We sell garden machines under our own brand and have them made under contract. We want a robotic lawn mower for private gardens, for owners who no longer want to push one.

1. Volume: 10,000 a year.
2. It mows a lawn of up to 400 m² unattended, and runs 3 hours on a charge. It stays inside our existing perimeter wire, fed by our existing signal unit.
3. It mulches, cuts at least 450 mm in one pass, and cuts wider than its own wheel tracks.
4. Level cutting heights from 40 mm or lower to 55 mm or higher, in steps of 15 mm or less.
5. It works on slopes up to 15 degrees, on firm and soft turf, and can turn round in a space 1.4 m across.
6. Size: no more than 1,000 mm long, 750 mm wide (garden gates) and 380 mm high at any cutting height.
7. The power pack lifts out without tools and weighs no more than 14 kg. The rest weighs no more than 25 kg. The pack's grip takes an upward snatch of 250 N.
8. It runs on 24 V and charges from our existing charger: 1 A, with a 5.5 x 2.1 mm barrel plug. A full charge takes no more than 24 hours.
9. It notices when it touches something ahead or behind, and does so gently.
10. Lifted, tipped or stopped by hand, its blades stand still within 2 seconds. It gives a visible warning before they start. We will have it tested to IEC 60335-2-107.
11. The owner can walk behind and steer it by hand to another lawn. The controller for this stows on the mower.
12. It lives outdoors through the season, in sun, rain and wet clippings.

**Design reasoning**

**What the slope and the three hours ask for**

I plan for 36.7 kg, a weight of 360 N. Up 15 degrees gravity pulls back with 360 x sin 15 = 93 N. Rolling drag in grass, taken as a tenth of the load, adds 35 N. On two wheels of 125 mm radius that is 128 x 0.125 / 2 = 8.0 N m each.

At 0.5 m/s and a 530 mm cut, three hours sweep 0.5 x 0.53 x 10,800 = 2,860 m². That is seven times the 400 m² lawn, enough to cross it without a planned route.

**Three small blades instead of one**

One 450 mm blade needs a chamber about 460 mm long. Three 190 mm blades, two in front and one 132 mm behind them, need 332 mm and cut 530 mm. With all else equal the single blade makes the mower 890 + 128 = 1,018 mm long, over the limit.

The outer spindles stand 170 mm either side of the middle. Their circles overlap the middle one by 20 mm, so no strip is left on a straight run, and the cut runs 15 mm past the tyres on each side. Each blade sits directly on its own 150 W, 5,800 rpm motor, which gives 0.25 N m and a tip speed of 58 m/s. The tips clear the chamber walls by nearly 6 mm. The skirts end 4 mm below the blades.

The blades are stamped from C45, hardened and ground. Each is riveted to a glass-filled nylon hub that snaps onto a stainless coupling, so it changes without tools.

**Steering with two wheels, and a light nose**

A steered nose wheel would have to turn about 57 degrees to get round in 1.4 m, and would need its own actuator. Two separately driven wheels and a free caster turn about the middle of the axle. The nose reaches 584 mm from there, so the circle is 1.17 m.

The batteries are the heaviest load. They stand upright close behind the axle. I estimate that this alone would put the centre of mass 58 mm ahead of it and, with the cut at 44 mm, 155 mm high; up 15 degrees the caster would then carry only 14 N. So two nose weights, 47 mm lengths of 45 mm square steel bar, are screwed to the chassis floor from below. They add 1.5 kg 494 mm ahead of the axle and bring the centre of mass to (35.2 x 58 + 1.5 x 494) / 36.7 = 76 mm ahead and 152 mm high. Standing, the nose lifts at atan(76/152) = 26.6 degrees.

The caster also senses lifting. Its stem drops 12 mm when the nose comes up, and a magnet on it leaves a reed switch. This costs slope: up 15 degrees the caster carries only 30 N, and drag in soft turf takes about 11 N of that.

**Ninety to one without a worm**

A 75 W motor at 3,500 rpm gives 0.205 N m. A worm of the same ratio, at about 45 % efficiency, would leave 8.4 N m, hardly more than the slope needs. Three spur stages, 61/13 x 50/12 x 70/15 = 91, leave about 15 N m at 80 % and drive at 0.5 m/s. The driver limits current to 6.2 A, which caps a jammed wheel at 22 N m.

That 22 N m puts 22 / 0.04575 = 481 N on the final gear's teeth. The 15 mm C45 axle sees 33 MPa in torsion before allowing for its cross holes. A wheel carries about 146 N, 52.5 mm outside the outer bearing, which then takes 146 x 90 / 37.5 = 350 N. A jam adds at most 422 N from the wheel's push on the ground and 293 N from the gear teeth; a 6002, with a static rating of 2,850 N, is ample. A 5 x 50 mm cross pin drives the polypropylene wheel at about 8 MPa. Four screws hold each gear case to the drive frame.

The tyres carry four rows of 28 studs, 7 mm high.

**Keeping the cut level**

The caster has six notches 10 mm apart, set by a sprung pin. At the rear, the frame with both drives slides 35 mm on two 12 mm rods, moved by an M8 screw from below. A two-position frame would leave most caster notches with a sloping deck. With both ends matched, the cut is level at 34, 44, 54 and 64 mm.

**A pack that is carried by its lid**

Two 12 V, 17 Ah lead-acid blocks weigh 11.4 kg and hold 408 Wh. At 1 A they need at least 17 hours, so the charger rules out much larger ones. The pack drops straight into its well, and two studs land on leaf springs.

A snatch of 250 N is twice the pack's weight. It enters at the front lip of the grip, so two ribs just ahead of the lip make a bar across the lid, and side ribs lead the load to four screws.

**Touch, rain and control**

Both bumpers are soft EPDM channels with a switch strip inside. An end resistor in each strip shows up a broken lead. The shell and pack are ASA, for sunlight. Rain that enters the lid's gap or the lens seat leaves through drains in the frame and chassis. The main board lies varnished in a box with a gasket.

The controller is wired. A broken or unplugged cord stops everything, where a radio link would need a second supply. About 40 turns of coiled cord, 2.9 m, lie in a well under it. An amber lamp warns before the blades start.

**Leads**

The pack feeds the board through a 30 A fuse and 4 mm² leads; each motor has a 1.5 mm² pair. All five motors at rated load draw 3 x 7.6 + 2 x 4.2 = 31 A, more than the fuse is rated for. Either the board must limit the total current, or the fuse and its supply path must be rated higher. Four coils pick up the perimeter wire. Leads from the shell end in one 12-pole plug, with a loop long enough to raise the shell.

**Making 10,000 a year**

The large bodies are injection moulded, with drafted walls and with ribs in place of thick sections. The chassis is glass-filled polypropylene. The shell is fixed in slots that all point to one centre, so the two mouldings may shrink differently.

The gears are sintered. On the two double gears the pinion stands directly against the larger gear, with no run-out for a hob. Gear cases are moulded in glass-filled nylon and their bearing seats are bored. Bumpers and tyres are pressed from rubber.

**Assembly and service**

Gearboxes are greased and closed on the bench, then screwed to the frame. Frame, blade motors, nose weights, caster, contacts, coils, bumpers and board go into the chassis. The wired shell follows, then wheels, pack and blades. For service, the shell, the wheels and the upper stop nut come off, the drives are unplugged from the board, and the drive unit is wound off its height screw. Each gearbox then leaves the frame unopened, since its screws are reached through wells.

**Check against the brief**

1. Volume: met by the processes chosen. 10,000 a year is 40 on each of 250 working days; at one shot a mower, even a ten-minute cycle takes a mould only 6.7 hours a day.
2. Three hours and 400 m²: to be tested. 408 Wh is a twenty-hour rating; emptied in three, the blocks give about three quarters of it, or 102 W on average. On the level the drives take about 36 x 0.5 / (0.8 x 0.74) = 30 W of that. The 72 W left is far below the blades' 450 W rating, so it holds only in light, regular cutting; if the blades draw more, they must turn slower or the batteries must change. Wire following: to be tested with the signal unit; the steel nose weights stand 37 mm from the front coils and may weaken their signal.
3. Cut: met, 530 mm, and 15 mm past each tyre. Mulching: to be tested.
4. Heights: met, 34 to 64 mm in steps of 10. The rear needs a wrench.
5. Slope: to be tested. Without the nose weights, I estimate that the lift switch would stop the blades at about 13 degrees on soft turf with the cut at 44 mm. At 64 mm the centre of mass stands about 15 mm higher, and the limit would be about 14 degrees even on firm turf. With 20 N for drag and the caster's own weight, 15 degrees on soft turf at 64 mm asks for a centre of mass 167 x tan 15 + 20 x 405 / (360 x cos 15) = 68 mm ahead of the axle. The weights bring it to 76 mm, but both figures rest on estimates. Turning: met, 1.17 m.
6. Size: met, about 890 x 667 mm, and about 344 mm high at the highest setting.
7. Pack: lifts straight out without tools, as nothing fastens it. Mass: pack met by estimate, 12.6 kg. The rest comes to 22.6 + 1.5 = 24.1 kg with the nose weights, so near the limit that it is to be weighed. Grip at 250 N: to be tested; the bar is shallow where it passes over the tray's rim. Its stress there has to be worked out first, and the rim cut lower for deeper ribs if it is too high.
8. Supply: 24 V and plug met. Charge: about 20 hours, to be tested.
9. Touch: front and rear covered, force to be tested. The sides at the wheels have no switch.
10. Blade stop: missed when lifted by the tail, otherwise to be tested. A 0.22 ohm resistor brakes the motors. Lifted by the tail, the mower stays on its caster, and a tilt switch that allows 15 degrees lets the rear rise 405 x sin 15 = 105 mm. A second lift switch must sense the drive wheels leaving the ground. For that their frame must be able to drop a little at every cutting height, as the caster does; how has to be worked out. Two jammed wheels give 44 N m against the 27 N m that holds the nose down, so they can lift it; the lift and tilt switches then stop the blades and cut the drives too, so that the nose sinks back. Warning lamp: fitted, but a single 5 mm LED; whether it shows in sunlight is to be tested. Standard: to be tested.
11. Hand steering: provided for by four drive keys and 2.9 m of coiled cord; its reach is to be tested.
12. Weather: to be tested.

**Open points**

Not yet in the model that follows, and needed before its release:
- rear lift switch, with a drop for the drive frame
- limit on the total current, or a stronger fuse and supply path

design.py (build123d, millimetres) builds the pieces and their assembly, and ends with product, the parts list, where each made piece names the folder of its shop programs. Its other words: bodies: what moves as one, the first standing still; joins: how the copies of a body hold; joints: a tree, each at 0 in the pose drawn; stops: copies that meet at the end of a range; couples: gears, screws, belts and cables; rolls: how it runs on the floor; springs: their two ends; cables: drawn only; order: each copy with the way it comes from, and how far; show: about six seconds of the product at work; along: threaded on before the wire is fixed; yearly: how many are made in a year; spec: the ratings, loads, sizes and flows of such a product; drives: what moves each axis. Part 1 of 4:

FILE: design.py
"""The nose points to -x, the drive axle stands over x = 0, and the mower's left side is -y."""
import math
from functools import cache

from build123d import *


# ---------------------------------------------------------------- sizes
SIDES = (-1, 1)
DRAFT, SHUT_OFF = 1, 3.5  # degrees: of moulded walls, and of edges where one half of the mould shuts on the other
PILOT = {2.9: 2.4, 3.5: 2.9, 4.2: 3.45, 4.8: 3.95}  # cored holes for thread-forming screws
CLEAR = {2.9: 3.2, 3.5: 3.9, 4.2: 4.6, 4.8: 5.3}

# Shell. Each row is a station from nose to tail, and holds the control points of six lines that run round the body.
SHELL_WALL = 3.2
SHELL_LINES = [
    # rim       ledge       belt              crease           foot of hump     top of hump
    # x, y      x, y        x, y, z           x, y, drop       x, y, drop       x, y
    (-568, 0, -556, 0, -549, 0, 173, -462, 0, 0, -413, 0, 0, -373, 0),
    (-553, 111, -541, 106, -532, 103, 173, -448, 75, 0, -405, 55, 0, -367, 45),
    (-488, 219, -478, 210, -472, 204, 178, -404, 144, 0, -368, 103, 0, -338, 83),
    (-387, 293, -382, 281, -379, 268, 187, -340, 186, 0, -311, 138, 0, -290, 112),
    (-284, 321, -283, 309, -279, 290, 199, -269, 199, 0, -250, 156, 0, -236, 130),
    (-202, 303, -204, 293, -204, 279, 211, -197, 200, 0, -188, 161, 0, -180, 137),
    (-141, 241, -142, 239, -139, 225, 257, -132, 200, 0, -128, 160, 0, -123, 140),
    (-60, 222, -60, 220, -59, 211, 291, -57, 198, 1, -58, 156, 0, -58, 140),
    (38, 220, 38, 218, 38, 210, 291, 38, 194, 8, 39, 156, 6, 39, 140),
    (132, 217, 132, 215, 130, 208, 267, 131, 192, 16, 132, 156, 14, 132, 139),
    (199, 227, 192, 215, 188, 206, 245, 183, 191, 24, 185, 159, 21, 178, 138),
    (237, 189, 227, 182, 222, 176, 240, 213, 165, 32, 216, 150, 28, 200, 129),
    (259, 127, 246, 122, 239, 119, 237, 232, 115, 29, 226, 111, 20, 211, 105),
    (269, 62, 255, 60, 249, 57, 238, 241, 55, 30, 235, 54, 21, 219, 52),
    (273, 0, 258, 0, 252, 0, 238, 244, 0, 30, 237, 0, 21, 221, 0),
]
CROWN = [232, 265, 290, 309, 319, 321, 316, 302, 281, 253]  # control heights along the middle, from CROWN_START in steps of CROWN_STEP
CROWN_START, CROWN_STEP, CROWN_RADIUS = -560, 100, 1180
CROWN_CENTRE = -130
LIP, LEDGE, FLANK_BULGE = 6, 13, 0.12
SHELL_BLENDS = [4.5, 7, 14, None, 16, 9, 10]  # lip, ledge, belt, flank, crease, foot and top of the hump
ARCH_FRONT, FRONT_RIM_Z, FRONT_RIM_SLOPE, REAR_RIM_Z = -149, 140, 3, 193
ARCH = [(-136, 169), (-118, 199), (-93, 230), (-63, 255), (-33, 268), (2, 273), (40, 269), (72, 256), (100, 237), (124, 211), (146, 173)]
ARCH_TIP = [(150.5, 173), (152.5, REAR_RIM_Z)]
EAR = [(157, 217.5), (161, 246), (183, 247), (222, 199), (204, 211), (180, 217)]
LINER_Y, LINER_Z, LINER_X = 182, 214, (-128, 140)

# Openings in the shell: half outlines as (x, y, corner radius).
NOSE_GRIP = [(-540, 0, 170), (-529, 58, 9), (-493, 44, 34), (-491, 0, 200)]
NOSE_GRIP_Z, NOSE_GRIP_FOOT, NOSE_GRIP_ARCH, NOSE_GRIP_TOP = 168, 146, 175, 245
FLAP = [(-189, 0, 220), (-178, 58, 2), (-168, 58, 4), (-126, 77, 90), (-83, 74, 3)]
RECESS = [(-191, 0, 222), (-179.5, 60, 4), (-169, 60, 5), (-126, 79, 92), (-77, 76, 6), (-67, 0, 400)]
RECESS_Z, SCOOP_AT, SCOOP_R = 286, (-76, -46), 17
OPENING_STEP, GRIP_BLEND = (4, 1), 3  # width and depth of the step round the recess and the pack opening; radius at the mouth of a grip
FLAP_LABEL = (-184, -153, 29, 0.4)  # the seat of a label: from, to, half width, depth
CORD_WELL, CORD_WELL_Z = [(-157, 56, 8), (-119, 56, 8)], 224
CHARGER_AT, CHARGER_HOLE, CORD_AT, HANDSET_CORD = (-168.5, 0), 8.2, (-147, 46), (-147, 30)
WELL_DRAINS, LENS_DRAIN = [(-128, s * 42) for s in SIDES], (-17, 0)  # rain runs out past the motors
LENS = [(-53, 0, 62), (-19, 56, 4), (-7, 0, 170)]
LENS_FLOOR, LENS_TOP, LAMP_AT, LENS_SCREWS = 305, 321, (-27, 0), [(-24, -28), (-24, 28)]
LENS_WALL, FLUTE_PITCH, FLUTE_DEPTH, FLUTES = 2, 4, 0.4, 23
LAMP_HOLE, LAMP_Z, LENS_BEVEL = 8, LENS_FLOOR - 6, (0.8, 2)
LID = [(13, 0, 380), (8, 57, 40), (2, 75, 40), (10, 112, 6), (227, 107, 8), (237, 0, 560)]
LID_GAP, LID_SKIRT = 3, [(0, 296), (240, 244)]
GRIP = [(131, 0, 200), (139, 54, 9), (156, 66, 14), (182, 44, 34), (184, 0, 300)]
GRIP_THROAT = [(133, 0, 200), (140, 50, 8), (151, 60, 10), (163, 42, 20), (164, 0, 300)]
SHELL_POSTS = [(-452, 128, 205), (-165, 203, 257), (172, 168, 232)]  # x, y, level at which shell and chassis meet
SHELL_BOSS, SHELL_SLIDE, SHELL_CENTRE = 9, 1.3, (-140, 0)  # each boss may slide so far toward or away from that centre, as the two mouldings shrink
COMPASS_AT, COMPASS_PITCH = (-305, 0, 280), 26

# Bumpers: control points of the widest outline and of the top outline.
FRONT_WALL, REAR_WALL, BUMPER_LIP, BUMPER_HOOK = 2.9, 2.7, 2.4, 8
FRONT_BUMPER = [(-589, 0, -576, 0), (-574, 117, -561, 113), (-503, 234, -494, 224), (-396, 313, -390, 300), (-284, 342, -284, 329), (-192, 321, -198, 310),
                (-140, 277, -152, 268), (-125, 252, -140, 249), (-131, 228, -144, 232), (-140, 195, -152, 195), (-140, 100, -152, 100), (-140, 0, -152, 0)]
REAR_BUMPER = [(153, 0, 157, 0), (153, 100, 157, 100), (153, 205, 157, 205), (153, 241, 157, 231), (153, 265, 157, 253), (177, 265, 176, 253),
               (208, 265, 194, 252), (237, 253, 214, 226), (268, 213, 243, 194), (291, 156, 263, 148), (302, 82, 276, 80), (306, 0, 280, 0)]
FRONT_SECTION, REAR_SECTION = (74, 54, 17, 1.0, -330), (109, 93, 26, 0.5, 205)  # depth of the bottom, lower and upper shoulder; tuck at the bottom; x of the middle
STRIP_HEIGHT, STRIP_LEADS = 12, [(True, -3), (False, 13)]  # switch strips, and where their leads leave

# Chassis
CHASSIS_WALL, CHASSIS_RIB, FLOOR_Z = 4.5, 3, 65
FLOOR_TOP, CHASSIS_FILLET = FLOOR_Z + CHASSIS_WALL, CHASSIS_WALL / 2
BAY_X, BAY_Y, BAY_TOP = (-134, 158), 184, 212
BLADE_D, BLADE_Z, BLADE_T = 190, 44, 1.5
BLADES = {"left": (-288, -170), "middle": (-156, 0), "right": (-288, 170)}
CHAMBER_R, CHAMBER_Z, SKIRT_Z, GUARD_R = BLADE_D / 2 + 5, 96, 40, 133
DECK_Z = CHAMBER_Z + CHASSIS_WALL
BLADE_MOTOR_D, BLADE_MOTOR_L, BLADE_MOTOR_PCD, BLADE_MOTOR_PILOT = 76, 100, 52, 24
COILS, COIL_D, COIL_L = [(x, s * y) for x, y in ((-450, 182), (224, 130)) for s in SIDES], 14, 26
COIL_SEAT_Z, COIL_LUG, COIL_LUG_T = FLOOR_TOP + 16, 11.5, 2
COIL_SCREWS = [(x, y - math.copysign(COIL_LUG, y)) for x, y in COILS]
NOSE_WEIGHT, NOSE_WEIGHT_PITCH, NOSE_WEIGHTS = (45, 47), 24, [(-494, s * 121) for s in SIDES]  # width and length of a square bar, pitch of its two screws, places
WELL, WELL_TOP, WELL_GATE = [(17.8, 96.3, 6), (181.7, 96.3, 6)], 190, 16
SUMP, SUMP_Z, SUMP_DRAIN = (-58, 48, 117, 177), 49, (0, 147)  # room for a gear case at the highest cut
DRAINS, DRAIN_D = [(x, s * y) for x, y in ((-42, 30), (-5, 30), (100, 30), (-510, 88), (-80, 130), (100, 150), (238, 40)) for s in SIDES], 8
STUD_X, STUD_Y, CONTACT_Y, CONTACT_Z = 193, 52, 85, 101
CABLE_GUIDES, CABLE_GUIDE_Z = [(x, s * y) for x in (-100, 140) for y in (105, 121) for s in SIDES], 104

# Main board, its box and the blades' brake resistor
BOARD_X, BOARD_HALF, BOARD_Z, BOARD_T = (-322, -208), 100, 126, 1.6
BOARD_TOP = BOARD_Z + BOARD_T
BOARD_SCREWS = [(x, y) for x in (BOARD_X[0] + 6, BOARD_X[1] - 6) for y in (6 - BOARD_HALF, 29, BOARD_HALF - 6)]
BOARD_RESTS = [(-224, -44), (-224, -69), (-224, 70), (-308, -46), (-308, 62), (-308, -10), (-282, -84), (-282, 84), (-226, 88)]
BOX_Z, BOX_RIM, BOX_WALL, BOX_ROOM, BOX_DRAIN, BOX_DRAIN_D = 113, 172, 2.4, 4, (-265, -30), 4
BOX_SCREWS, BOX_POST = [(x, s * 91) for x in (-298, -240) for s in SIDES], 8.4
GASKET, GASKET_GAP = (5, 3), 2.1  # foam tape, squeezed by 30 %
COVER_Z = BOX_RIM + GASKET_GAP
COVER_SCREWS = [(x, y) for x in (BOARD_X[0] - 11.5, BOARD_X[1] + 11.5) for y in (-94, 18, 94)]
SHELL_PLUG_AT, SHELL_PLUG_HOLE = (-272, 0), 21
RESISTOR_AT, RESISTOR_PITCH, RESISTOR_Z = (-135, 150), (39.7, 21.4), 85
RESISTOR_POSTS = [(RESISTOR_AT[0] + s * RESISTOR_PITCH[0] / 2, RESISTOR_AT[1] + s * way * RESISTOR_PITCH[1] / 2) for way in (1, -1) for s in SIDES]  # two take screws

# Drive wheels
WHEEL_R, STUD_H, STUDS, STUD_ROWS = 125, 7, 28, (196, 209, 222, 235)
TYRE_IN, TYRE_OUT, TYRE_WALL = 188, 250, 2.8
RIM_R, DISC_Y, WHEEL_PIN_Y = WHEEL_R - STUD_H - TYRE_WALL, 230, 204
WHEEL_PIN = (5, 50)
CAP_R, PLUG_R = 84.6, 30.2
TYRE_STRETCH, TYRE_LIP, TYRE_PEGS, TYRE_PEG_PCD, TYRE_PEG_D = 0.3, 2.5, 14, 208, 6.8  # they keep the tyre on its rim and drive it

# Gear trains: module, pinion, wheel, from the axle to the motor
STAGES = [(1.5, 13, 61), (1.25, 12, 50), (0.8, 15, 70)]
SHIFT, CENTRE_PLAY = 0.3, 0.1
SHAFTS = [sum(m * (a + b) / 2 + CENTRE_PLAY for m, a, b in STAGES[:k + 1]) for k in range(3)]
TRAIN_ANGLE, CASE_Y, CASE_DEPTH, CASE_WALL, CASE_R = 50, 120, 48, 3, (49.5, 33)
FIRST_GEAR_Z, SECOND_GEAR_Z, FINAL_GEAR_Z, BEARING_Z = 7.5, 16.2, 25, (5, 42)
BEARING_SEATS = (27.95, 31.95)  # 6001 and 6002, pressed in
CASE_EARS = [(-60, 0), (173, 0)] + [(u, s * v) for u, v in ((4, 60), (104, 47)) for s in SIDES]
CASE_SCREWS = [(u, s * v) for u, v in ((43, 39.4), (80, 34.5)) for s in SIDES]
CASE_WELL, STANDOFF = (9.5, 14), 9.4  # bore and outside of the wells that the frame screws are driven down; the frame's bosses at their ends
COLLAR_PLAY = (0.15, 0.6, 0.6, 0.6)  # the first collar locates the case; the others leave room for what two mouldings scatter
CASE_COLLAR, CASE_GATE = 3, (36, 0)  # the sprue is cut off level with the collars
DRIVE_MOTOR_D, DRIVE_MOTOR_L, DRIVE_MOTOR_PCD, DRIVE_MOTOR_PILOT = 63, 100, 40, 22
AXLE_D, AXLE_END_D = 15, 12
FRAME_X, FRAME_HALF, FRAME_Z, FRAME_R = (-86, 10), 106, 123, 6.5
JACK_X, GUIDE_Y, GUIDE_D, GUIDE_ROD = -28, 62, 12, 120
REAR_TRAVEL, STOP_NUT = (-20, 15), (6.8, 2.4)
JACK_LOCK = FRAME_Z + REAR_TRAVEL[0] - sum(STOP_NUT)
JACK_Z, GUIDE_TOP = JACK_LOCK - 0.2 - CHASSIS_WALL, FRAME_Z + REAR_TRAVEL[0] - 0.5

# Caster
STEM_X, STEM_D, TRAIL, DROP = -430, 12, 25, 12
CASTER_R, CASTER_HALF, CASTER_BEARING = 65, 20, (80, 100, 10)  # 61816
DRUM_R = CASTER_BEARING[0] / 2
NOTCHES, NOTCH_PITCH, NOTCH_SET = 6, 10, 2
PIN_Z = CASTER_R + (NOTCH_SET - (NOTCHES - 1) / 2) * NOTCH_PITCH
PIN_D, NECK_D, LATCH_TRAVEL = 9, 6, 9
FORK_Z, FORK_T, FORK_HALF, FORK_LEG, FORK_NOSE = 164, 3, 23, 30, 17
DOME_Z, TOWER_Z = 174.5, 210
# The reed stands upright beside the stem, level with its magnet. Dropped, the magnet has no field along the reed.
REED_AT, REED_D, REED_L, REED_Z, MAGNET = (STEM_X + 20, 0), 5.8, 25.5, 216, (8, 4)
REED_SCREW, REED_TOP = (REED_AT[0], 6.2), REED_Z + REED_L + 0.2

# Power pack
# The batteries stand across the mower, close behind the axle, which keeps weight on the caster up a bank of 15 degrees.
BATTERY, PACK_X, PACK_HALF = (181, 76, 167), (21.5, 178), 92.5  # the tub's floor takes blocks of up to 184 x 77.5; foam shims take up the rest
PACK_WALL, PACK_Z, BAY_Z, LUG_T = 2.7, 78, 113, 4
PACK_SCREWS = [(x, s * y, z) for x, y, z in ((54, 102, 290), (188, 84, 261)) for s in SIDES]
PACK_DRAINS, TRAY_DRAIN = [(50, -30), (150, -30)], (139, -40)
TRAY, TRAY_Z, TRAY_SCREWS, FUSE_AT = [(58, 72, 14), (178, 72, 30)], 256.4, [(107, s * 58) for s in SIDES], (139, 38)

# Controller
PANEL = [(-147, 0, 200), (-141, 39, 5), (-112, 52, 90), (-79, 55, 3), (-72.5, 0, 400)]
HANDSET = [(-158, 57, 6), (-126, 74, 86), (-80, 72, 5), (-70, 0, 400)]
HANDSET_WALL, HANDSET_SEAM, HANDSET_TOP, PANEL_TOP = 2, 303, 312.5, 319.8
HANDSET_LAP, BASE_WALL = (1, 2.5), 2.3  # the top's skirt laps over a tongue of the base: thickness and height
WINDOW, WINDOW_T = [(-142, 0, 200), (-138, 37, 6), (-118, 43, 4), (-118, 8, 1), (-121, 6, 1)], 0.75
KEYS = {"Start key": (25, 11, [(-104, 0)]), "Stop key": (26, 16, [(-87, 0)]), "Menu key": (10, 10, [(-102, -30), (-102, 30), (-88, 30)]),
        "Drive key": (9, 9, [(x, s * 63) for x in (-111, -95) for s in SIDES])}
KEY_PROUD, OVAL_END = 1.5, 6
KEY_WALL, KEY_BOOT, KEY_SQUEEZE = 0.8, (0.5, 1.7), 0.5
KEY_PLUNGER, STOP_PLUNGER = 2.8, 5.3  # each plunger ends 0.3 over its switch
KEY_BOARD_Z, HANDSET_SCREWS = 302, [(x, s * y) for x, y in ((-148, 48), (-88, 44)) for s in SIDES]
HINGE_X, HINGE_Z, HINGE_Y, HINGE_SCREWS = -172, 310.5, 40, [(-170, s * 24) for s in SIDES]


# ---------------------------------------------------------------- outlines and plain bodies
def rounded(corners):
    """A face in the xy plane from (x, y, radius) corners."""
    ends, edges = [], []
    for a, b, c in zip(corners[-1:] + corners[:-1], corners, corners[1:] + corners[:1]):
        at, radius = Vector(b[:2]), b[2] if len(b) > 2 else 0
        back, on = (Vector(a[:2]) - at).normalized(), (Vector(c[:2]) - at).normalized()
        half = math.radians(back.get_angle(on)) / 2
        ends.append((at + back * (radius / math.tan(half)), at + (back + on).normalized() * (radius / math.sin(half) - radius), at + on * (radius / math.tan(half))))
    for (first, middle, last), after in zip(ends, ends[1:] + ends[:1]):
        edges += [Edge.make_three_point_arc(first, middle, last)] if (first - last).length > 1e-6 else []
        edges.append(Edge.make_line(last, after[0]))
    face = Face(Wire(edges))
    return face if face.normal_at().Z > 0 else -face


def both(half):
    """The outline that is symmetric about y = 0."""
    return rounded(half + [(x, -y, r) for x, y, r in half[::-1] if y])


def grown(face, by):
    wide = Face(face.outer_wire().offset_2d(by)) if by else face
    return wide if wide.normal_at().Z > 0 else -wide


def drafted(face, root, tip, grow=0, draft=DRAFT):
    """A prism along z that narrows from root to tip."""
    if not draft:
        return Solid.extrude(grown(face, grow).moved(Pos(0, 0, root)), (0, 0, tip - root))
    prism = Solid.extrude_taper(grown(face, grow), (0, 0, abs(tip - root)), draft)
    return (prism if prism.center().Z * (tip - root) > 0 else prism.mirror(Plane.XY)).moved(Pos(0, 0, root))


def post(at, d, root, tip, draft=0.6):
    """A round post or hole along z, d across at its tip and wider toward its root."""
    place, length = Plane((at[0], at[1], root), z_dir=(0, 0, tip - root)), abs(tip - root)
    return Solid.make_cone(d / 2 + length * math.tan(math.radians(draft)), d / 2, length, place) if draft else Solid.make_cylinder(d / 2, length, place)


def bore(at, d, z0, z1):
    return post(at, d, z0, z1, 0)


def pilot(at, d, mouth, floor):
    """A cored hole, d across at its mouth."""
    return post(at, d - 0.02 * abs(floor - mouth), mouth, floor, 0.573)


def seat(at, d, mouth, floor, lead=0.6):
    """A straight bore with a lead-in at its mouth."""
    way = math.copysign(1, floor - mouth)
    return turned([(0, mouth - way), (d / 2 + lead, mouth - way), (d / 2 + lead, mouth), (d / 2, mouth + way * lead), (d / 2, floor), (0, floor)], at)


def boss(at, d, hole, root, tip):
    return post(at, d, root, tip) - pilot(at, hole, tip, root)


def level_edges(edges, z):
    return [edge for edge in edges if all(abs((edge @ t).Z - z) < 0.001 for t in (0, 0.3, 1))]


def eased(body, z, radius):
    """The body with its edges at the level z rounded."""
    return body.fillet(radius, level_edges(body.edges(), z))


def footed(body, z, radius):
    """A rib, boss or wall that is rooted in a floor at the level z, with a fillet round its foot."""
    box = body.bounding_box()
    root = min(box.min.Z, box.max.Z, key=lambda end: abs(end - z))
    foot = body.faces().filter_by(Plane.XY).sort_by_distance((box.center().X, box.center().Y, root))[0]
    pad = drafted(foot.moved(Pos(0, 0, -root)), root, z, radius + 0.1, 0)
    whole = body + pad
    return whole.fillet(radius, new_edges(body, pad, combined=whole))


def bend_radius(wall, inset):
    """Where a moulded wall turns a corner, it is rounded with half the wall inside, and with one wall more outside."""
    return 1.5 * wall - inset


def oblong(x0, x1, y0, y1, radius=0):
    return rounded([(x0, y0, radius), (x1, y0, radius), (x1, y1, radius), (x0, y1, radius)])


def brick(x0, x1, y0, y1, z0, z1):
    return Solid.make_box(abs(x1 - x0), abs(y1 - y0), abs(z1 - z0), Plane((min(x0, x1), min(y0, y1), min(z0, z1))))


def rib(start, end, thick, root, tip):
    """A drafted rib between two points of the plan, thick at its root."""
    a, b = Vector(start), Vector(end)
    return drafted(oblong(0, (b - a).length, -thick / 2, thick / 2), root, tip, draft=0.6).moved(Pos(a) * Rot(0, 0, math.degrees(math.atan2(b.Y - a.Y, b.X - a.X))))


def side(corners):
    """A face in the xz plane from (x, z, radius) corners."""
    return Plane.XZ * rounded(corners)


def across(face, y0, y1):
    return Solid.extrude(face.moved(Pos(0, y0, 0)), (0, y1 - y0, 0))


def turned(corners, at=(0, 0)):
    """A body of revolution about z from (radius, z) corners."""
    return Solid.revolve(side(corners), 360, Axis.Z).moved(Pos(at[0], at[1], 0))


def circle_of(pcd, count, start=45, at=(0, 0)):
    return [(at[0] + pcd / 2 * math.cos(a), at[1] + pcd / 2 * math.sin(a)) for a in (math.radians(start + 360 * k / count) for k in range(count))]


def on_line(line, x):
    (x0, z0), (x1, z1) = line
    return z0 + (x - x0) * (z1 - z0) / (x1 - x0)


def below(line, lift=0, reach=400):
    """All that lies under a sloping line of the side view."""
    return across(side([(-reach, -50), (reach, -50), (reach, on_line(line, reach) + lift), (-reach, on_line(line, -reach) + lift)]), -reach, reach)


# ---------------------------------------------------------------- sculpted skins
def blend(rows, u, across_columns=None):
    """The point at u of the cubic B-spline over rows; across_columns change sign where the rows run on past the middle plane."""
    if across_columns is None:
        past = [[2 * a - b for a, b in zip(p, q)] for p, q in (rows[:2], rows[:-3:-1])]
    else:
        past = [[-v if k in across_columns else v for k, v in enumerate(row)] for row in (rows[1], rows[-2])]
    span = min(max(math.floor(u), 0), len(rows) - 2)
    t, near = u - span, [past[0], *rows, past[1]][span:span + 4]
    weights = ((1 - t) ** 3, 3 * t ** 3 - 6 * t * t + 4, -3 * t ** 3 + 3 * t * t + 3 * t + 1, t ** 3)
    return [sum(w * v for w, v in zip(weights, column)) / 6 for column in zip(*near)]


def crown(x, y):
    return blend([[z] for z in CROWN], (x - CROWN_START) / CROWN_STEP)[0] - y * y / (2 * CROWN_RADIUS)


def front_rim(x):
    return FRONT_RIM_Z + (x - ARCH_FRONT) * math.tan(math.radians(FRONT_RIM_SLOPE))


def rim_level(x):
    t = min(max((x - ARCH_FRONT) / (ARCH[-1][0] - ARCH_FRONT), 0), 1)
    return front_rim(x) + (REAR_RIM_Z - front_rim(x)) * t * t * (3 - 2 * t)


def plan_point(rows, u, out=0, columns=(1, 3)):
    """The point at u of the outline in the first two columns of rows, moved outward."""
    here, back, on = (Vector(blend(rows, u + du, columns)[:2]) for du in (0, -0.001, 0.001))
    return here + Vector(0, 0, 1).cross(on - back).normalized() * out


def rim_point(u, out=0):
    return plan_point(SHELL_LINES, u, out, (1, 3, 5, 8, 11, 14))


def blended(corners, blends):
    """The arcs (start, corner, end) that round a profile's corners, with the straights before them. None takes all the room that its neighbours leave."""
    share = lambda k, other: 0.45 * math.tanh(blends[k - 1] / (0.45 * (corners[other] - corners[k]).length))
    arcs, last = [], corners[0]
    for k, size in enumerate(blends, 1):
        start, end = (corners[k] + (corners[n] - corners[k]) * (share(k, n) if size else 1 - share(n, k)) for n in (k - 1, k + 1))
        arcs += [(last, (last + start) / 2, start)] * ((start - last).length > 1e-6) + [(start, corners[k], end)]
        last = end
    return arcs + [(last, (last + corners[-1]) / 2, corners[-1])]


def half_ring(points):
    pace = [Vector(0, 4 * a.Y / 3 - b.Y / 6, 0) * way for a, b, way in ((points[1], points[2], 1), (points[-2], points[-3], -1))]
    return Edge.make_spline(points, pace, parameters=list(range(len(points))), scale=False)


def closed_body(bands):
    """A solid from bands of half rings, lofted band by band, mirrored, and closed by two flat ends."""
    faces = [face for band in bands for face in Shell.make_loft([Wire([half_ring(ring)]) for ring in band]).faces()]
    ends = [Face(Wire([edge, edge.mirror(Plane.XZ)])) for edge in (half_ring(bands[0][0]), half_ring(bands[-1][-1]))]
    solid = Solid(Shell(faces + [face.mirror(Plane.XZ) for face in faces] + ends))
    return solid if solid.volume > 0 else Solid(solid.wrapped.Reversed())


def skin_bands(profile, spans, inset, lift=lambda x, y: 0, steps=3):
    """Rings of points, inset under the surface that profile(u) sweeps out; lift bends it up to the crown."""
    def point(arc, t):
        p = arc[0] * (1 - t) ** 2 + arc[1] * (2 * t * (1 - t)) + arc[2] * (t * t)
        return p + Vector(0, 0, lift(p.X, p.Y))

    def under(back, arc, on, t):
        return point(arc, t) + (point(on, t) - point(back, t)).cross(point(arc, t + 0.001) - point(arc, t - 0.001)).normalized() * inset

    stations = [[profile(k / steps + du) for du in (-0.001, 0, 0.001)] for k in range(spans * steps + 1)]
    count, bands = len(stations[0][1]), []
    for b in range(count):
        rings = 7 if b == count - 1 else 3
        band = [[under(back[b], here[b], on[b], k / (rings - 1)) for back, here, on in stations] for k in range(rings)]
        band = [[Vector(p.X, p.Y * (0 < k < len(ring) - 1), p.Z) for k, p in enumerate(ring)] for ring in band]
        bands.append([bands[-1][-1], *band[1:]] if bands else band)
    return bands


def shell_profile(u):
    """The shell's section at u, with heights counted from the crown."""
    r = blend(SHELL_LINES, u, (1, 3, 5, 8, 11, 14))
    flat = lambda p, z: Vector(p[0], p[1], z - crown(p[0], p[1]))
    rim = rim_level(r[0])
    belt, crease = flat(r[4:6], r[6]), Vector(r[7], r[8], -r[9])
    flank = (belt + crease) / 2 + Vector(belt.X - crease.X, belt.Y - crease.Y, crease.Z - belt.Z) * (FLANK_BULGE / 4)
    return blended([flat(tuple(rim_point(u, (rim - FLOOR_Z) * 0.03)), FLOOR_Z), flat(tuple(rim_point(u, -LIP * 0.03)), rim + LIP), flat(r[2:4], rim + LEDGE), belt, flank, crease,
                    Vector(r[10], r[11], -r[12]), Vector(r[13], r[14], 0), Vector(CROWN_CENTRE + (r[13] - CROWN_CENTRE) * 0.08, r[14] * 0.08, 0)], SHELL_BLENDS)


@cache
def hull(inset=0):
    """The mower's whole body, or what lies inset under its skin."""
    bands = skin_bands(shell_profile, len(SHELL_LINES) - 1, inset, crown)
    bands[0][0] = [Vector(p.X, p.Y, FLOOR_Z - inset) for p in bands[0][0]]
    bands[-1][-1] = [Vector(p.X, p.Y, crown(CROWN_CENTRE, 0) - inset) for p in bands[-1][-1]]
    return closed_body(bands)


@cache
def bumper_body(front, inset=0):
    """A cushion with a bumper's outer shape, whose top lies in the plane of the shell's rim."""
    rows, (bottom, lower, upper, tuck, middle) = (FRONT_BUMPER, FRONT_SECTION) if front else (REAR_BUMPER, REAR_SECTION)

    def profile(u):
        r = blend(rows, u, (1, 3))
        wide, top = Vector(r[:2]), Vector(r[2:])
        low, centre = wide + (top - wide) * tuck, Vector(middle, 0.8 * wide.Y)
        levels = [(low + (centre - low) * 0.5, bottom), (low, bottom), (wide, lower), (wide, upper), (top, 0), (top + (centre - top) * 0.5, 0)]
        return blended([Vector(p.X, p.Y, (front_rim(p.X) if front else REAR_RIM_Z) - depth) for p, depth in levels], [6, 14, 12, 5.5])[1:-1]

    return closed_body(skin_bands(profile, len(rows) - 1, inset))


@cache
def rim_prism(out, z0, z1, draft=0):
    """The rim's outline moved outward, as a body from z0 to z1 that widens upward by draft."""
    stations = [k / 3 for k in range(3 * len(SHELL_LINES) - 2)]
    ring = lambda z: [rim_point(u, out + (z - rim_level(rim_point(u).X)) * math.tan(math.radians(draft))) + Vector(0, 0, z) for u in stations]
    return closed_body([[[Vector(p.X, round(p.Y, 6), p.Z) for p in ring(z)] for z in (z0, z1)]])


# ---------------------------------------------------------------- shell and bumpers
def under_rim():
    """All that lies under the shell's lower edge and in its wheel arches."""
    edge = [Vector(x, 0, z) for x, z in [(ARCH_FRONT, FRONT_RIM_Z)] + ARCH]
    rest = [edge[-1]] + [Vector(x, 0, z) for x, z in ARCH_TIP + [(420, REAR_RIM_Z), (420, 0), (-720, 0), (-720, front_rim(-720))]] + [edge[0]]
    outline = Wire([Edge.make_spline(edge), *(Edge.make_line(a, b) for a, b in zip(rest, rest[1:]))])
    return across(Face(outline), -450, 450) - brick(LINER_X[0] - 2, LINER_X[1] + 2, -LINER_Y - 3, LINER_Y + 3, LINER_Z - 1, 300)


def shell_pockets(grow=0):
    """Controller recess with its scoop and cord well, and the lens seat."""
    radius, floor = SHELL_WALL / 2 + grow, RECESS_Z - grow
    with BuildPart() as recess:
        add([eased(drafted(both(RECESS), 325, floor, grow), floor, radius), eased(post(SCOOP_AT, 2 * (SCOOP_R + grow) - 2, 325, floor, 1.5), floor, radius)])
        add(eased(drafted(both(CORD_WELL), RECESS_Z + 5, CORD_WELL_Z - grow, grow), CORD_WELL_Z - grow, radius))
        if grow:
            fillet(recess.edges(Select.NEW), SHELL_WALL / 2)
    return [recess.part, eased(drafted(both(LENS), 325, LENS_FLOOR - grow, grow + 0.7), LENS_FLOOR - grow, grow + 0.8)]


def shell_collars(grow=0):
    """The nose grip and the pack opening, which are open below."""
    sill = across(side([(-560, 100), (-516, 100), (-516, NOSE_GRIP_FOOT - 2), (-528, NOSE_GRIP_Z), (-560, NOSE_GRIP_Z)]), -80, 80)
    dome = Solid.extrude(Plane.YZ.offset(-520) * rounded([(-56, NOSE_GRIP_FOOT - 2), (56, NOSE_GRIP_FOOT - 2), (22, NOSE_GRIP_ARCH), (-22, NOSE_GRIP_ARCH)]), (52, 0, 0))
    dome &= drafted(oblong(-518.5, -450, -80, 80), NOSE_GRIP_FOOT - 3, NOSE_GRIP_ARCH + 1, draft=SHUT_OFF)
    return [drafted(both(NOSE_GRIP), NOSE_GRIP_TOP, NOSE_GRIP_FOOT, grow).cut(sill, dome), drafted(both(LID), 325, 225, LID_GAP + 0.6 + grow) - below(LID_SKIRT)]


def grip_mouth(stations=36):
    """The nose grip's mouth, rounded by a ball that rolls between the skin and the grip's wall."""
    plan, rings = both(NOSE_GRIP), []
    half = Wire([edge for edge in plan.split(Plane.XZ, Keep.BOTTOM).edges() if edge.center().Y > 1])
    skin = lambda at: max(hull().find_intersection_points(Axis(at, (0, 0, 1))), key=lambda hit: hit[0].Z)
    for k in range(stations + 1):
        at, inward = half @ (k / stations), (half % (k / stations)).cross(Vector(0, 0, 1))
        inward *= math.copysign(1, inward.dot(plan.center() - at))
        edge, normal = skin(at + inward * ((NOSE_GRIP_TOP - skin(at)[0].Z) * math.tan(math.radians(DRAFT))))
        centre = edge - (inward + normal) * ((GRIP_BLEND - 0.15) / (1 + inward.dot(normal)))
        arc = [centre + (normal * (4 - n) + inward * n).normalized() * GRIP_BLEND for n in range(5)]
        x, y, _ = arc[-1] + inward
        ends = Vector(arc[0].X, arc[0].Y, NOSE_GRIP_TOP), Vector(x, y, on_line([(NOSE_GRIP[0][0], NOSE_GRIP_Z), (NOSE_GRIP[-1][0], NOSE_GRIP_ARCH + 15)], x))
        rings.append([Vector(p.X, p.Y * (0 < k < stations), p.Z) for p in (ends[0], *arc, ends[1])])
    rings = list(zip(*rings))
    return closed_body([rings[:2], rings[1:-1], rings[-2:]])


def opening_steps():
    width, depth = OPENING_STEP
    return [room - hull(depth) for room in (drafted(both(RECESS), 325, 305, width), drafted(both(LID), 325, 232, LID_GAP + width))]


def shell_outside():
    """The body with its pockets and openings, the ears that lie on the rear bumper, and two pegs that the controller sits on."""
    with BuildPart() as outside:
        add(hull())
        add(opening_steps() + [grip_mouth()], mode=Mode.SUBTRACT)
        add(shell_pockets() + shell_collars(), mode=Mode.SUBTRACT)
        add([drafted(rounded([(x, s * y) for x, y in EAR]), REAR_RIM_Z - 2, REAR_RIM_Z + 3) for s in SIDES])
        add([post(at, 6.2, RECESS_Z - 1, RECESS_Z + 9) for at in HANDSET_SCREWS[2:]])
    return outside.part


@cache
def shell_room():
    """The hollow under the shell, less its bosses and the inner walls of the wheel arches."""
    with BuildPart() as room:
        add(hull(SHELL_WALL))
        add(shell_pockets(SHELL_WALL) + shell_collars(SHELL_WALL - 0.4), mode=Mode.SUBTRACT)
        add([boss((x, s * y), SHELL_BOSS, PILOT[4.8], z + 50, z) for x, y, z in SHELL_POSTS for s in SIDES], mode=Mode.SUBTRACT)
        add([boss((COMPASS_AT[0], s * COMPASS_PITCH / 2), 5.6, PILOT[2.9], 310, COMPASS_AT[2]) for s in SIDES], mode=Mode.SUBTRACT)
        add([rib((LINER_X[0], s * LINER_Y), (LINER_X[1], s * LINER_Y), 3.6, 315, LINER_Z) for s in SIDES], mode=Mode.SUBTRACT)
    return room.part


def shell_holes():
    holes = [(at, CLEAR[2.9], LENS_FLOOR) for at in LENS_SCREWS] + [(at, CLEAR[3.5], RECESS_Z) for at in HINGE_SCREWS] + [(LAMP_AT, LAMP_HOLE, LENS_FLOOR), (CORD_AT, 11, CORD_WELL_Z)]
    holes += [(at, 5, CORD_WELL_Z) for at in WELL_DRAINS] + [(LENS_DRAIN, 3, LENS_FLOOR)]
    return [bore(at, d, z - 5, z) for at, d, z in holes]


def make_shell():
    with BuildPart() as shell:
        add(shell_outside())
        add(shell_room(), mode=Mode.SUBTRACT)
        add(under_rim(), mode=Mode.SUBTRACT)
        add(shell_holes() + [bore(CHARGER_AT, CHARGER_HOLE, RECESS_Z - 5, RECESS_Z + 1)], mode=Mode.SUBTRACT)
    return shell.part


def bumper_level(front):
    return [(x, front_rim(x) if front else REAR_RIM_Z) for x in (0, 100)]


def bumper_wall(front):
    return FRONT_WALL if front else REAR_WALL


def bumper(front):
    """A soft channel that is open toward the chassis; its lip hooks over the chassis wall, and the shell's rim holds it down."""
    level = bumper_level(front)
    with BuildPart() as hook:
        add(rim_prism(-CHASSIS_WALL - 1.8, 60, 220))
        add(below(level, -1, 700), mode=Mode.INTERSECT)
        add([below(level, -BUMPER_HOOK, 700), brick(*((-175, 400) if front else (-700, 190)), -400, 400, 0, 300)], mode=Mode.SUBTRACT)
    with BuildPart() as channel:
        add(bumper_body(front))
        add(bumper_body(front, bumper_wall(front)), mode=Mode.SUBTRACT)
        add(rim_prism(-0.6, 20, 220) & below(level, -BUMPER_LIP, 700), mode=Mode.SUBTRACT)
        add(hook.part)
        add(rim_prism(-CHASSIS_WALL - 4.5, 10, 230), mode=Mode.SUBTRACT)
    return channel.part


def make_front_bumper():
    return bumper(True)


def make_rear_bumper():
    return bumper(False)


def strip_point(front, u, out):
    rows, (_, lower, upper, _, _) = (FRONT_BUMPER, FRONT_SECTION) if front else (REAR_BUMPER, REAR_SECTION)
    p = plan_point(rows, abs(u) if u <= len(rows) - 1 else 2 * (len(rows) - 1) - u, -bumper_wall(front) - out)
    return Vector(p.X, p.Y * (1 if 0 <= u <= len(rows) - 1 else -1), on_line(bumper_level(front), p.X) - (lower + upper) / 2)


def strip_lead(front, u):
    """The way of a strip's lead: up from the strip, and in through a notch of the chassis wall."""
    start, inside = (strip_point(front, u, out) for out in (11, 62))
    level = on_line(bumper_level(front), start.X) - 17
    return [(start.X, start.Y, start.Z + STRIP_HEIGHT / 2), (start.X, start.Y, level), (inside.X, inside.Y, level)]


def lead_notches():
    return [drafted(oblong(0, (Vector(b) - Vector(a)).length - 10, -4, 4), a[2] + 20, a[2] - 5, draft=SHUT_OFF).moved(Pos(a[0], a[1]) * Rot(0, 0, math.degrees(math.atan2(b[1] - a[1], b[0] - a[0]))))
            for _, a, b in (strip_lead(*lead) for lead in STRIP_LEADS)]


def switch_strip(front, first, last, thick, spans):
    """A bought safety edge, bent along the inside of a bumper."""
    up = Vector(0, 0, STRIP_HEIGHT / 2)
    stations = [(strip_point(front, u, -0.1), strip_point(front, u, thick)) for u in (first + (last - first) * k / spans for k in range(spans + 1))]
    with BuildPart() as strip:
        loft([Face(Wire.make_polygon([a - up, b - up, b + up, a + up])) for a, b in stations])
    return strip.part


# ---------------------------------------------------------------- chassis
def tub(inset=0):
    """The chassis's outer form with its two wheel bays, or what lies inset within it."""
    bays = [drafted(oblong(*BAY_X, s * (BAY_Y - 1.5), s * 400, 10), FLOOR_Z - 10, 240, inset) for s in SIDES]
    body = rim_prism(-1 - inset, FLOOR_Z + inset, 230 + inset, 1.2).cut(*bays)
    corners = [edge for edge in body.edges() if abs(edge.center().Y) > BAY_Y + 20 and edge.bounding_box().size.Z > 100]
    return body.fillet(bend_radius(CHASSIS_WALL, inset), corners + level_edges(body.edges(), FLOOR_Z + inset))


def over_chassis(lift=0):
    """All that lies over the chassis wall: the seats of both bumpers, and the higher walls of the wheel bays."""
    front, rear = (lambda x: front_rim(x) - BUMPER_LIP), REAR_RIM_Z - BUMPER_LIP
    over = across(side([(-720, front(-720)), (0, front(0)), (100, rear), (420, rear), (420, 400), (-720, 400)]), -450, 450)
    return (over - drafted(oblong(BAY_X[0] - 40, BAY_X[1] + 40, -216, 216), 120, BAY_TOP, draft=15)).moved(Pos(0, 0, lift))


def axle_slots():
    """Wedges that open upward, through the walls of both wheel bays."""
    half = AXLE_D / 2 + 2.5
    low, y = WHEEL_R + REAR_TRAVEL[0] - half, BAY_Y + 4
    lean = (250 - low) * math.tan(math.radians(SHUT_OFF))
    ends = Solid.extrude(Plane.YZ.offset(-50) * rounded([(-y, low - 1), (y, low - 1), (y + lean, 251), (-y - lean, 251)]), (100, 0, 0))
    return (across(side([(-half, low, half - 0.5), (half, low, half - 0.5), (half + lean, 250), (-half - lean, 250)]), -220, 220) & ends) - brick(-50, 50, -170, 170, 0, 300)


def sumps(grow=0):
    x0, x1, y0, y1 = SUMP
    return [eased(drafted(oblong(x0, x1, s * y0, s * y1, 8), FLOOR_TOP + 3 - grow * 0.8, SUMP_Z - grow, grow), SUMP_Z - grow, CHASSIS_FILLET + grow) for s in SIDES]


def chassis_hollows(grow=0, start=30):
    """What is open from below: blade chambers, the caster's dome, the height screw's tower and the shell's screw towers."""
    hollows = [turned([(0, start), (CHAMBER_R + grow + (CHAMBER_Z - start) * 0.015, start), (CHAMBER_R + grow, CHAMBER_Z + grow, 6 + grow), (0, CHAMBER_Z + grow)], at) for at in BLADES.values()]
    hollows.append(turned([(0, start), (95 + grow + (110 - start) * 0.02, start), (95 + grow, 110 + grow / 3, 20 + grow), (52 + grow / 2, DOME_Z + grow, 10 + grow), (0, DOME_Z + grow)], (STEM_X, 0)))
    towers = [((JACK_X, 0), 22, JACK_Z, 1)] + [((x, s * y), 15, z - CHASSIS_WALL, 1.2) for x, y, z in SHELL_POSTS for s in SIDES]
    return hollows + [eased(post(at, d + 2 * grow, start, top + grow, draft), top + grow, 1.5 + grow / 3) for at, d, top, draft in towers]


def shell_slot(at, width):
    """A slot at a boss of the shell. All six point at one centre, so they locate the shell and leave it free to shrink."""
    r, way = width / 2, math.degrees(math.atan2(at[1] - SHELL_CENTRE[1], at[0] - SHELL_CENTRE[0]))
    ends = [Edge.make_three_point_arc((s * SHELL_SLIDE, -s * r), (s * (SHELL_SLIDE + r), 0), (s * SHELL_SLIDE, s * r)) for s in SIDES]
    return Face(Wire([ends[0], Edge.make_line(ends[0] @ 1, ends[1] @ 0), ends[1], Edge.make_line(ends[1] @ 1, ends[0] @ 0)])).moved(Pos(*at) * Rot(0, 0, way))


def shell_cup(at, z):
    """It takes a boss of the shell, with a lead-in."""
    seat_plan, lead = shell_slot(at, SHELL_BOSS + 0.6), 1.6
    return drafted(shell_slot(at, SHELL_BOSS + 6.2), z - 1, z + 5).cut(drafted(seat_plan, z + 5, z - 2, draft=0.6), drafted(seat_plan, z + 5, z + 3, lead, 45))


def reed_core():
    """The hollow under the lift switch and its screw."""
    return post(REED_AT, REED_D + 0.4, DOME_Z - 1, REED_Z - 3) + drafted(oblong(-2.2, 2.2, 0, REED_SCREW[1] + 2.2, 2), DOME_Z - 1, REED_Z - 3, draft=0.6).moved(Pos(*REED_AT))

def make_chassis():
    wall, inside = CHASSIS_WALL, FLOOR_TOP - 1
    with BuildPart() as well:
        add(footed(drafted(both(WELL), inside, WELL_TOP, 4.2, 0.5), FLOOR_TOP, CHASSIS_FILLET))
        add(eased(drafted(both(WELL), WELL_TOP + 1, FLOOR_TOP, 1.2, 0.5), FLOOR_TOP, CHASSIS_FILLET), mode=Mode.SUBTRACT)
        add([drafted(oblong(WELL[1][0] - 10, STUD_X + 10, s * STUD_Y - WELL_GATE, s * STUD_Y + WELL_GATE), WELL_TOP + 1, inside - 1) for s in SIDES], mode=Mode.SUBTRACT)
    with BuildPart() as guard:
        half = [(1.2, SKIRT_Z + 2, 0), (1.6, FLOOR_Z, 1.4), (3.1, FLOOR_Z, 0), (3.1, FLOOR_Z + 2, 0)]
        add(turned([(GUARD_R + s * out, z, radius) for s in SIDES for out, z, radius in half[::s]], BLADES["right"]))
        add(across(side([(BLADES["right"][0] + dx, z) for dx, z in ((-64, SKIRT_Z), (70, SKIRT_Z), (92, FLOOR_Z + 2), (-86, FLOOR_Z + 2))]), 200, 330), mode=Mode.INTERSECT)
    with BuildPart() as troughs:
        add([footed(sump, FLOOR_Z, CHASSIS_FILLET) for sump in sumps(wall)])
        add(drafted(oblong(*BAY_X, -SUMP[3] - 0.1, SUMP[3] + 0.1), FLOOR_TOP, SKIRT_Z, wall), mode=Mode.INTERSECT)
    with BuildPart() as chassis:
        add(tub())
        add([tub(wall), over_chassis(), axle_slots(), *lead_notches()], mode=Mode.SUBTRACT)
        add([footed(hollow, FLOOR_TOP, CHASSIS_FILLET) for hollow in chassis_hollows(wall, inside)] + [troughs.part])
        # skirts round the blades, and toe guards outside the outer ones
        add([footed(post(at, 2 * CHAMBER_R + 6.6, FLOOR_Z + 1, SKIRT_Z), FLOOR_Z, 1.7) for at in BLADES.values()] + [guard.part, guard.part.mirror(Plane.XZ)])
        # ribs round the motor seats and the caster's tower
        add([rib(a, b, 2.4, DECK_Z - 1, DECK_Z + 8) for at, reach in zip(BLADES.values(), (CHAMBER_R - 7, FRAME_X[0] - BLADES["middle"][0], CHAMBER_R - 7))
             for a, b in zip(circle_of(BLADE_MOTOR_D + 4, 8, 22.5, at), circle_of(2 * reach, 8, 22.5, at))])
        add([post((STEM_X, 0), 23, DOME_Z + 1, TOWER_Z)] + [rib((STEM_X, 0), b, 2.6, DOME_Z + 1, TOWER_Z - 8) for b in circle_of(88, 4, 45, (STEM_X, 0))])
        add([post(REED_AT, REED_D + 4.7, DOME_Z + 1, REED_TOP), post(REED_SCREW, 7, DOME_Z + 1, REED_TOP), rib((STEM_X, 0), REED_AT, 2.4, DOME_Z + 1, TOWER_Z - 4)])
        # pack well, its floor ribs and contact posts
        add([well.part] + [rib((WELL[0][0] - 2, y), (WELL[1][0] + 2, y), 2.4, inside, PACK_Z) for y in (-76, 0, 76)])
        add([post((STUD_X, s * (CONTACT_Y - along)), d, inside, CONTACT_Z) for s in SIDES for (along, _), d in zip(LEAF_HOLES, (7.6, 4))])
        add([bore((STUD_X, s * (CONTACT_Y - LEAF_HOLES[1][0])), 2.8, CONTACT_Z - 1, CONTACT_Z + 2) for s in SIDES])
        # guide sockets of the drive frame; three ribs tie the middle chamber to the well, and one runs across: they carry the pack and the wheels' torque
        add([footed(post((JACK_X, s * GUIDE_Y), GUIDE_D + 6.5, inside, GUIDE_TOP), FLOOR_TOP, 1.6) for s in SIDES])
        add([footed(rib((JACK_X - reach, y), (WELL[0][0] - 2, y), CHASSIS_RIB, inside, DECK_Z - 1), FLOOR_TOP, 1.1) for y, reach in ((-GUIDE_Y, 48), (0, 26), (GUIDE_Y, 48))])
        add([rib((JACK_X, -half), (JACK_X, half), CHASSIS_RIB + more, inside, top) for half, more, top in ((100, 0, DECK_Z - 2), (SUMP[2] - 2, 0.4, FLOOR_TOP + 6))])
        add([rib((x - 5, y), (x + 5, y), CHASSIS_RIB, inside, CABLE_GUIDE_Z) for x, y in CABLE_GUIDES])
        # posts of the board's box and the brake resistor, coil sockets, and a cup for each boss of the shell
        add([post(at, BOX_POST, DECK_Z - 2, BOX_Z) for at in BOX_SCREWS] + [post(at, d, inside, RESISTOR_Z) for at, d in zip(RESISTOR_POSTS, (6, 6, 3.4, 3.4))])
        add([post(at, COIL_D + 5, inside, COIL_SEAT_Z) for at in COILS] + [post(at, 6, inside, COIL_SEAT_Z) for at in COIL_SCREWS])
        add([shell_cup((x, s * y), z) for x, y, z in SHELL_POSTS for s in SIDES])
        add(chassis_hollows() + sumps() + [post((JACK_X, 0), 20, DECK_Z, JACK_Z + wall, 2)], mode=Mode.SUBTRACT)
        holes = [seat(at, BLADE_MOTOR_PILOT + 0.3, DECK_Z, CHAMBER_Z - 1, 0.8) for at in BLADES.values()]
        holes += [bore(p, 5.5, CHAMBER_Z - 1, DECK_Z + 1) for at in BLADES.values() for p in circle_of(BLADE_MOTOR_PCD, 4, at=at)]
        holes += [drafted(shell_slot((x, s * y), CLEAR[4.8] + 0.1), z + 1, z - 5, draft=0.6) for x, y, z in SHELL_POSTS for s in SIDES] + [bore((JACK_X, 0), 8.3, JACK_Z - 1, JACK_Z + 5)]
        holes += [seat((STEM_X, 0), STEM_D + 4, z, DOME_Z + 10) for z in (DOME_Z, TOWER_Z)] + [seat((JACK_X, s * GUIDE_Y), GUIDE_D - 0.08, GUIDE_TOP, FLOOR_TOP) for s in SIDES]
        holes += [pilot(at, PILOT[4.2], BOX_Z, DECK_Z) for at in BOX_SCREWS] + [pilot((STUD_X, s * CONTACT_Y), PILOT[4.2], CONTACT_Z, FLOOR_TOP) for s in SIDES]
        holes += [pilot(at, PILOT[2.9], RESISTOR_Z, FLOOR_TOP) for at in RESISTOR_POSTS[:2]]
        holes += [post(REED_AT, REED_D + 0.2, REED_TOP + 1, REED_Z), reed_core(), pilot(REED_SCREW, PILOT[3.5], REED_TOP, REED_TOP - 20)]
        holes += [post(at, COIL_D + 0.3, COIL_SEAT_Z + 1, FLOOR_TOP, 1) for at in COILS] + [pilot(at, PILOT[2.9], COIL_SEAT_Z, FLOOR_TOP) for at in COIL_SCREWS]
        holes += [bore(p, 5.5, FLOOR_Z - 1, FLOOR_TOP + 1) for at in NOSE_WEIGHTS for p in circle_of(NOSE_WEIGHT_PITCH, 2, 90, at)]
        holes += [bore(at, DRAIN_D, FLOOR_Z - 1, FLOOR_TOP + 1) for at in DRAINS] + [bore((SUMP_DRAIN[0], s * SUMP_DRAIN[1]), DRAIN_D, SUMP_Z - wall - 1, SUMP_Z + 1) for s in SIDES]
        add(holes, mode=Mode.SUBTRACT)
    return chassis.part


def make_nose_weight():
    """A length of square bar, with two tapped holes in its foot. It keeps load on the caster up a bank."""
    width, length = NOSE_WEIGHT
    with BuildPart() as weight:
        add(brick(-width / 2, width / 2, -width / 2, width / 2, 0, length))
        chamfer(weight.edges(), 0.5)
        add([bore(at, 5, -1, 13) for at in circle_of(NOSE_WEIGHT_PITCH, 2, 90)], mode=Mode.SUBTRACT)
    return weight.part


# ---------------------------------------------------------------- power pack
def grip_funnel(grow=0):
    """The oval hollow in the lid; its rear wall is a ramp for the hand."""
    return Solid.make_loft([grown(both(GRIP), grow).outer_wire().moved(Pos(0, 0, 304) * Pos(155, 0, 0) * Rot(0, 10, 0) * Pos(-155, 0, -3)),
                            grown(both(GRIP_THROAT), grow).outer_wire().moved(Pos(0, 0, 272))], True)


GRIP_EDGE = [(133, 292), (165, 274)]
LID_RIB_EDGE, LID_RIB_X, LID_RIB_FILLET = [(54, 293), (188, 269)], 86, 0.8
GRIP_RIB_X, GRIP_RIB_Z, GRIP_RIB_R = (116, 124), 285, 220  # two ribs make a bar of the grip's lip: their places, and the level and radius of their belly


def lid_ribs():
    """They carry the pack's weight from the grip to the four screws. The two at the grip rise toward their ends, to pass over the tray's rim."""
    (x0, y0, _), (x1, y1, _) = PACK_SCREWS[1], PACK_SCREWS[3]
    lid_rib = lambda a, b: rib(a, b, 2.2, 320, 268)
    cross_rib = lambda x: lid_rib((x, -115), (x, 115))
    ribs = [lid_rib((x0, s * y0), (x1, s * y1)) for s in SIDES] + [cross_rib(x) for x in (x0, LID_RIB_X)]
    belly = Solid.make_cylinder(GRIP_RIB_R, x1, Plane((0, 0, GRIP_RIB_Z + GRIP_RIB_R), z_dir=(1, 0, 0)))
    return [body - below(LID_RIB_EDGE) for body in ribs] + [cross_rib(x) - (below(TRAY_RIM[2:], 1) - belly) for x in GRIP_RIB_X]


def make_pack_lid():
    with BuildPart() as room:
        add(drafted(both(LID), 232, 330, 0.6 - PACK_WALL, 0.6))
        add(hull(PACK_WALL), mode=Mode.INTERSECT)
        fillet(room.edges(Select.NEW), PACK_WALL / 2)
        add(grip_funnel(PACK_WALL) - below(GRIP_EDGE), mode=Mode.SUBTRACT)
        fillet(room.edges(Select.NEW), PACK_WALL / 2)
        add(lid_ribs(), mode=Mode.SUBTRACT)
        fillet([edge for edge in room.edges(Select.NEW) if edge.length > 3 and edge.center().Z > 275], LID_RIB_FILLET)
        add([post((x, y), 8.4, 330, z) for x, y, z in PACK_SCREWS] + [post(at, 7, 330, TRAY_Z + 22) for at in TRAY_SCREWS], mode=Mode.SUBTRACT)
    with BuildPart() as lid:
        add(drafted(both(LID), 234, 328, 0.6, 0.6))
        add(hull(), mode=Mode.INTERSECT)
        add(grip_funnel(), mode=Mode.SUBTRACT)
        fillet(lid.edges(Select.NEW), GRIP_BLEND / 2)
        add([room.part, below(LID_SKIRT)], mode=Mode.SUBTRACT)
        add([pilot((x, y), PILOT[4.2], z, crown(x, y) - 3.5) for x, y, z in PACK_SCREWS], mode=Mode.SUBTRACT)
        add([pilot(at, PILOT[3.5], TRAY_Z + 22, crown(*at) - 3.5) for at in TRAY_SCREWS], mode=Mode.SUBTRACT)
    return lid.part


def pack_body(inset=0, top=310):
    """The battery tub, with two contact bays behind it. They are open above, so the leads are nutted on after the batteries are in."""
    x0, x1, half = PACK_X[0] - PACK_WALL, PACK_X[1] + PACK_WALL, PACK_HALF + PACK_WALL
    rise = lambda face, z: eased(drafted(face, top + inset, z + inset, (top + inset - z) * math.tan(math.radians(0.55)) - inset, 0.55), z + inset, bend_radius(PACK_WALL, inset))
    with BuildPart() as body:
        add(rise(oblong(x0, x1, -half, half, 5), PACK_Z))
        add([rise(oblong(x1 - 12, STUD_X + 12, s * STUD_Y - 12, s * STUD_Y + 12, 6), BAY_Z) for s in SIDES])
        fillet([edge for edge in body.edges(Select.NEW) if edge.center().Z < top - 1], PACK_WALL / 2 + inset)
    return body.part


def pack_lugs():
    """Four brackets at the rim, each a plate on two cheeks, through which the screws reach the lid."""
    lug = drafted(oblong(-7.2, 5.5, -7.8, 7.8, 1), 0, -LUG_T).fuse(*(rib((-6.8, s * 6.2), (4, s * 6.2), 2.4, -1, -20) for s in SIDES))
    return [lug.moved(Pos(x, y, z) * Rot(0, 0, 0 if x > PACK_X[1] else math.copysign(90, y))) for x, y, z in PACK_SCREWS]


def make_pack_case():
    with BuildPart() as case:
        add(pack_body())
        add(pack_body(PACK_WALL), mode=Mode.SUBTRACT)
        add(below(LID_SKIRT, 4), mode=Mode.INTERSECT)
        add(pack_lugs())
        add([bore((x, y), CLEAR[4.2], z - 5, z + 1) for x, y, z in PACK_SCREWS] + [bore((STUD_X, s * STUD_Y), 5.3, BAY_Z - 1, BAY_Z + 5) for s in SIDES], mode=Mode.SUBTRACT)
        add([bore(at, 6, PACK_Z - 1, PACK_Z + 4) for at in PACK_DRAINS], mode=Mode.SUBTRACT)
    return case.part


TRAY_RIM, TRAY_WALL_X, TRAY_WALL = [(0, 268), (89, 268), (92, 299), (200, 277)], 95, 2.4


def tray_body(inset=0):
    return eased(drafted(both(TRAY), 305 + inset, TRAY_Z + inset, -inset), TRAY_Z + inset, bend_radius(TRAY_WALL, inset))


def over_tray():
    return across(side(TRAY_RIM + [(TRAY_RIM[-1][0], 400), (0, 400)]), -150, 150)


def make_grip_tray():
    """The pocket under the grip. Ahead of its wall it runs on as a low tongue, which holds the front battery down."""
    with BuildPart() as tray:
        add(tray_body())
        add(tray_body(TRAY_WALL), mode=Mode.SUBTRACT)
        add([rib((TRAY_WALL_X, 1.8 - TRAY[0][1]), (TRAY_WALL_X, TRAY[0][1] - 1.8), 2.6, TRAY_Z + 1.5, 305)] + [post(at, 12.4, TRAY_Z + 1, TRAY_Z + 22) for at in TRAY_SCREWS])
        fillet([edge for edge in tray.edges(Select.NEW) if edge.center().Z < 300], TRAY_WALL / 2 - 0.1)
        add([over_tray()] + [post(at, 8, TRAY_Z - 1, TRAY_Z + 19.6) for at in TRAY_SCREWS], mode=Mode.SUBTRACT)
        add([bore(at, CLEAR[3.5], TRAY_Z, TRAY_Z + 23) for at in TRAY_SCREWS] + [bore(at, d, TRAY_Z - 1, TRAY_Z + 4) for at, d in ((FUSE_AT, 24), (TRAY_DRAIN, 4))], mode=Mode.SUBTRACT)
    return tray.part


LUG, TERMINAL_BARREL = (12, 27, BATTERY[2] - 8), (6.4, 8, 17)  # the hole of a battery's lug; a ring terminal's barrel


def make_battery():
    """12 V 17 Ah, in a moulded case with a rounded foot; its two M5 lugs stand in the notches at one end."""
    length, width, height = BATTERY
    with BuildPart() as battery:
        add(eased(drafted(oblong(0, length, -width / 2, width / 2, 3), 0, height, draft=0), 0, 2))
        add([brick(-1, 24, s * 10, s * 40, height - 16, height + 1) for s in SIDES], mode=Mode.SUBTRACT)
        add([brick(LUG[0] - 6, LUG[0] + 6, s * (LUG[1] - 1), s * (LUG[1] + 1), height - 17, height - 2) for s in SIDES])
        add([Solid.make_cylinder(2.75, 4, Plane((LUG[0], s * LUG[1] - 2, LUG[2]), z_dir=(0, 1, 0))) for s in SIDES], mode=Mode.SUBTRACT)
    return battery.part


def ring_terminal(angled):
    """A bought crimp terminal, M5 for 4 mm2. Its barrel lies along x, or stands up."""
    d, near, far = TERMINAL_BARREL
    with BuildPart() as terminal:
        add(drafted(oblong(-4.7, near + 2, -4.7, 4.7, 4.5), 0, 1, draft=0))
        add(bore((near + 1.5, 0), d, 0, far - near) if angled else Solid.make_cylinder(d / 2, far - near, Plane((near, 0, d / 2), z_dir=(1, 0, 0))))
        add(bore((0, 0), 5.3, -1, 2), mode=Mode.SUBTRACT)
    return terminal.part


PAD, PAD_X, DISPLAY_X = (24, 52, 12), (72, 116, 163), -129
SHIM, SHIM_Z = (40, 50, 6), PACK_Z + 30


def foam(width, length, thick):
    with BuildPart() as pad:
        with BuildSketch():
            RectangleRounded(width, length, 3)
        extrude(amount=thick)
    return pad.part


def make_battery_pad():
    return foam(*PAD)


def make_battery_shim():
    return foam(*SHIM)


def make_fuse_holder():
    """A bought panel holder for a 30 A blade fuse, under a round cap."""
    with BuildPart() as holder:
        add(turned([(0, -8), (11.9, -8), (11.9, -3.4), (12.5, -2.4), (11.95, -2.4), (11.95, 0), (18, 0), (18, 14), (15.5, 14), (15.5, 8), (6, 8), (6, 13, 2), (0, 13)]))
    return holder.part


STUD_HEAD, STUD_LENGTH = (12, 2), 17


def make_pack_contact():
    with BuildPart() as stud:
        add(turned([(0, -STUD_HEAD[1]), (STUD_HEAD[0] / 2, -STUD_HEAD[1], 0.8), (STUD_HEAD[0] / 2, 0), (2.5, 0), (2.5, STUD_LENGTH - 0.5), (2, STUD_LENGTH), (0, STUD_LENGTH)]))
    return stud.part


LEAF_T, LEAF_W, LEAF_R, LEAF_BASE, LEAF_RISE, LEAF_TIP = 0.8, 10, 2, (-14, 7), 20, 5
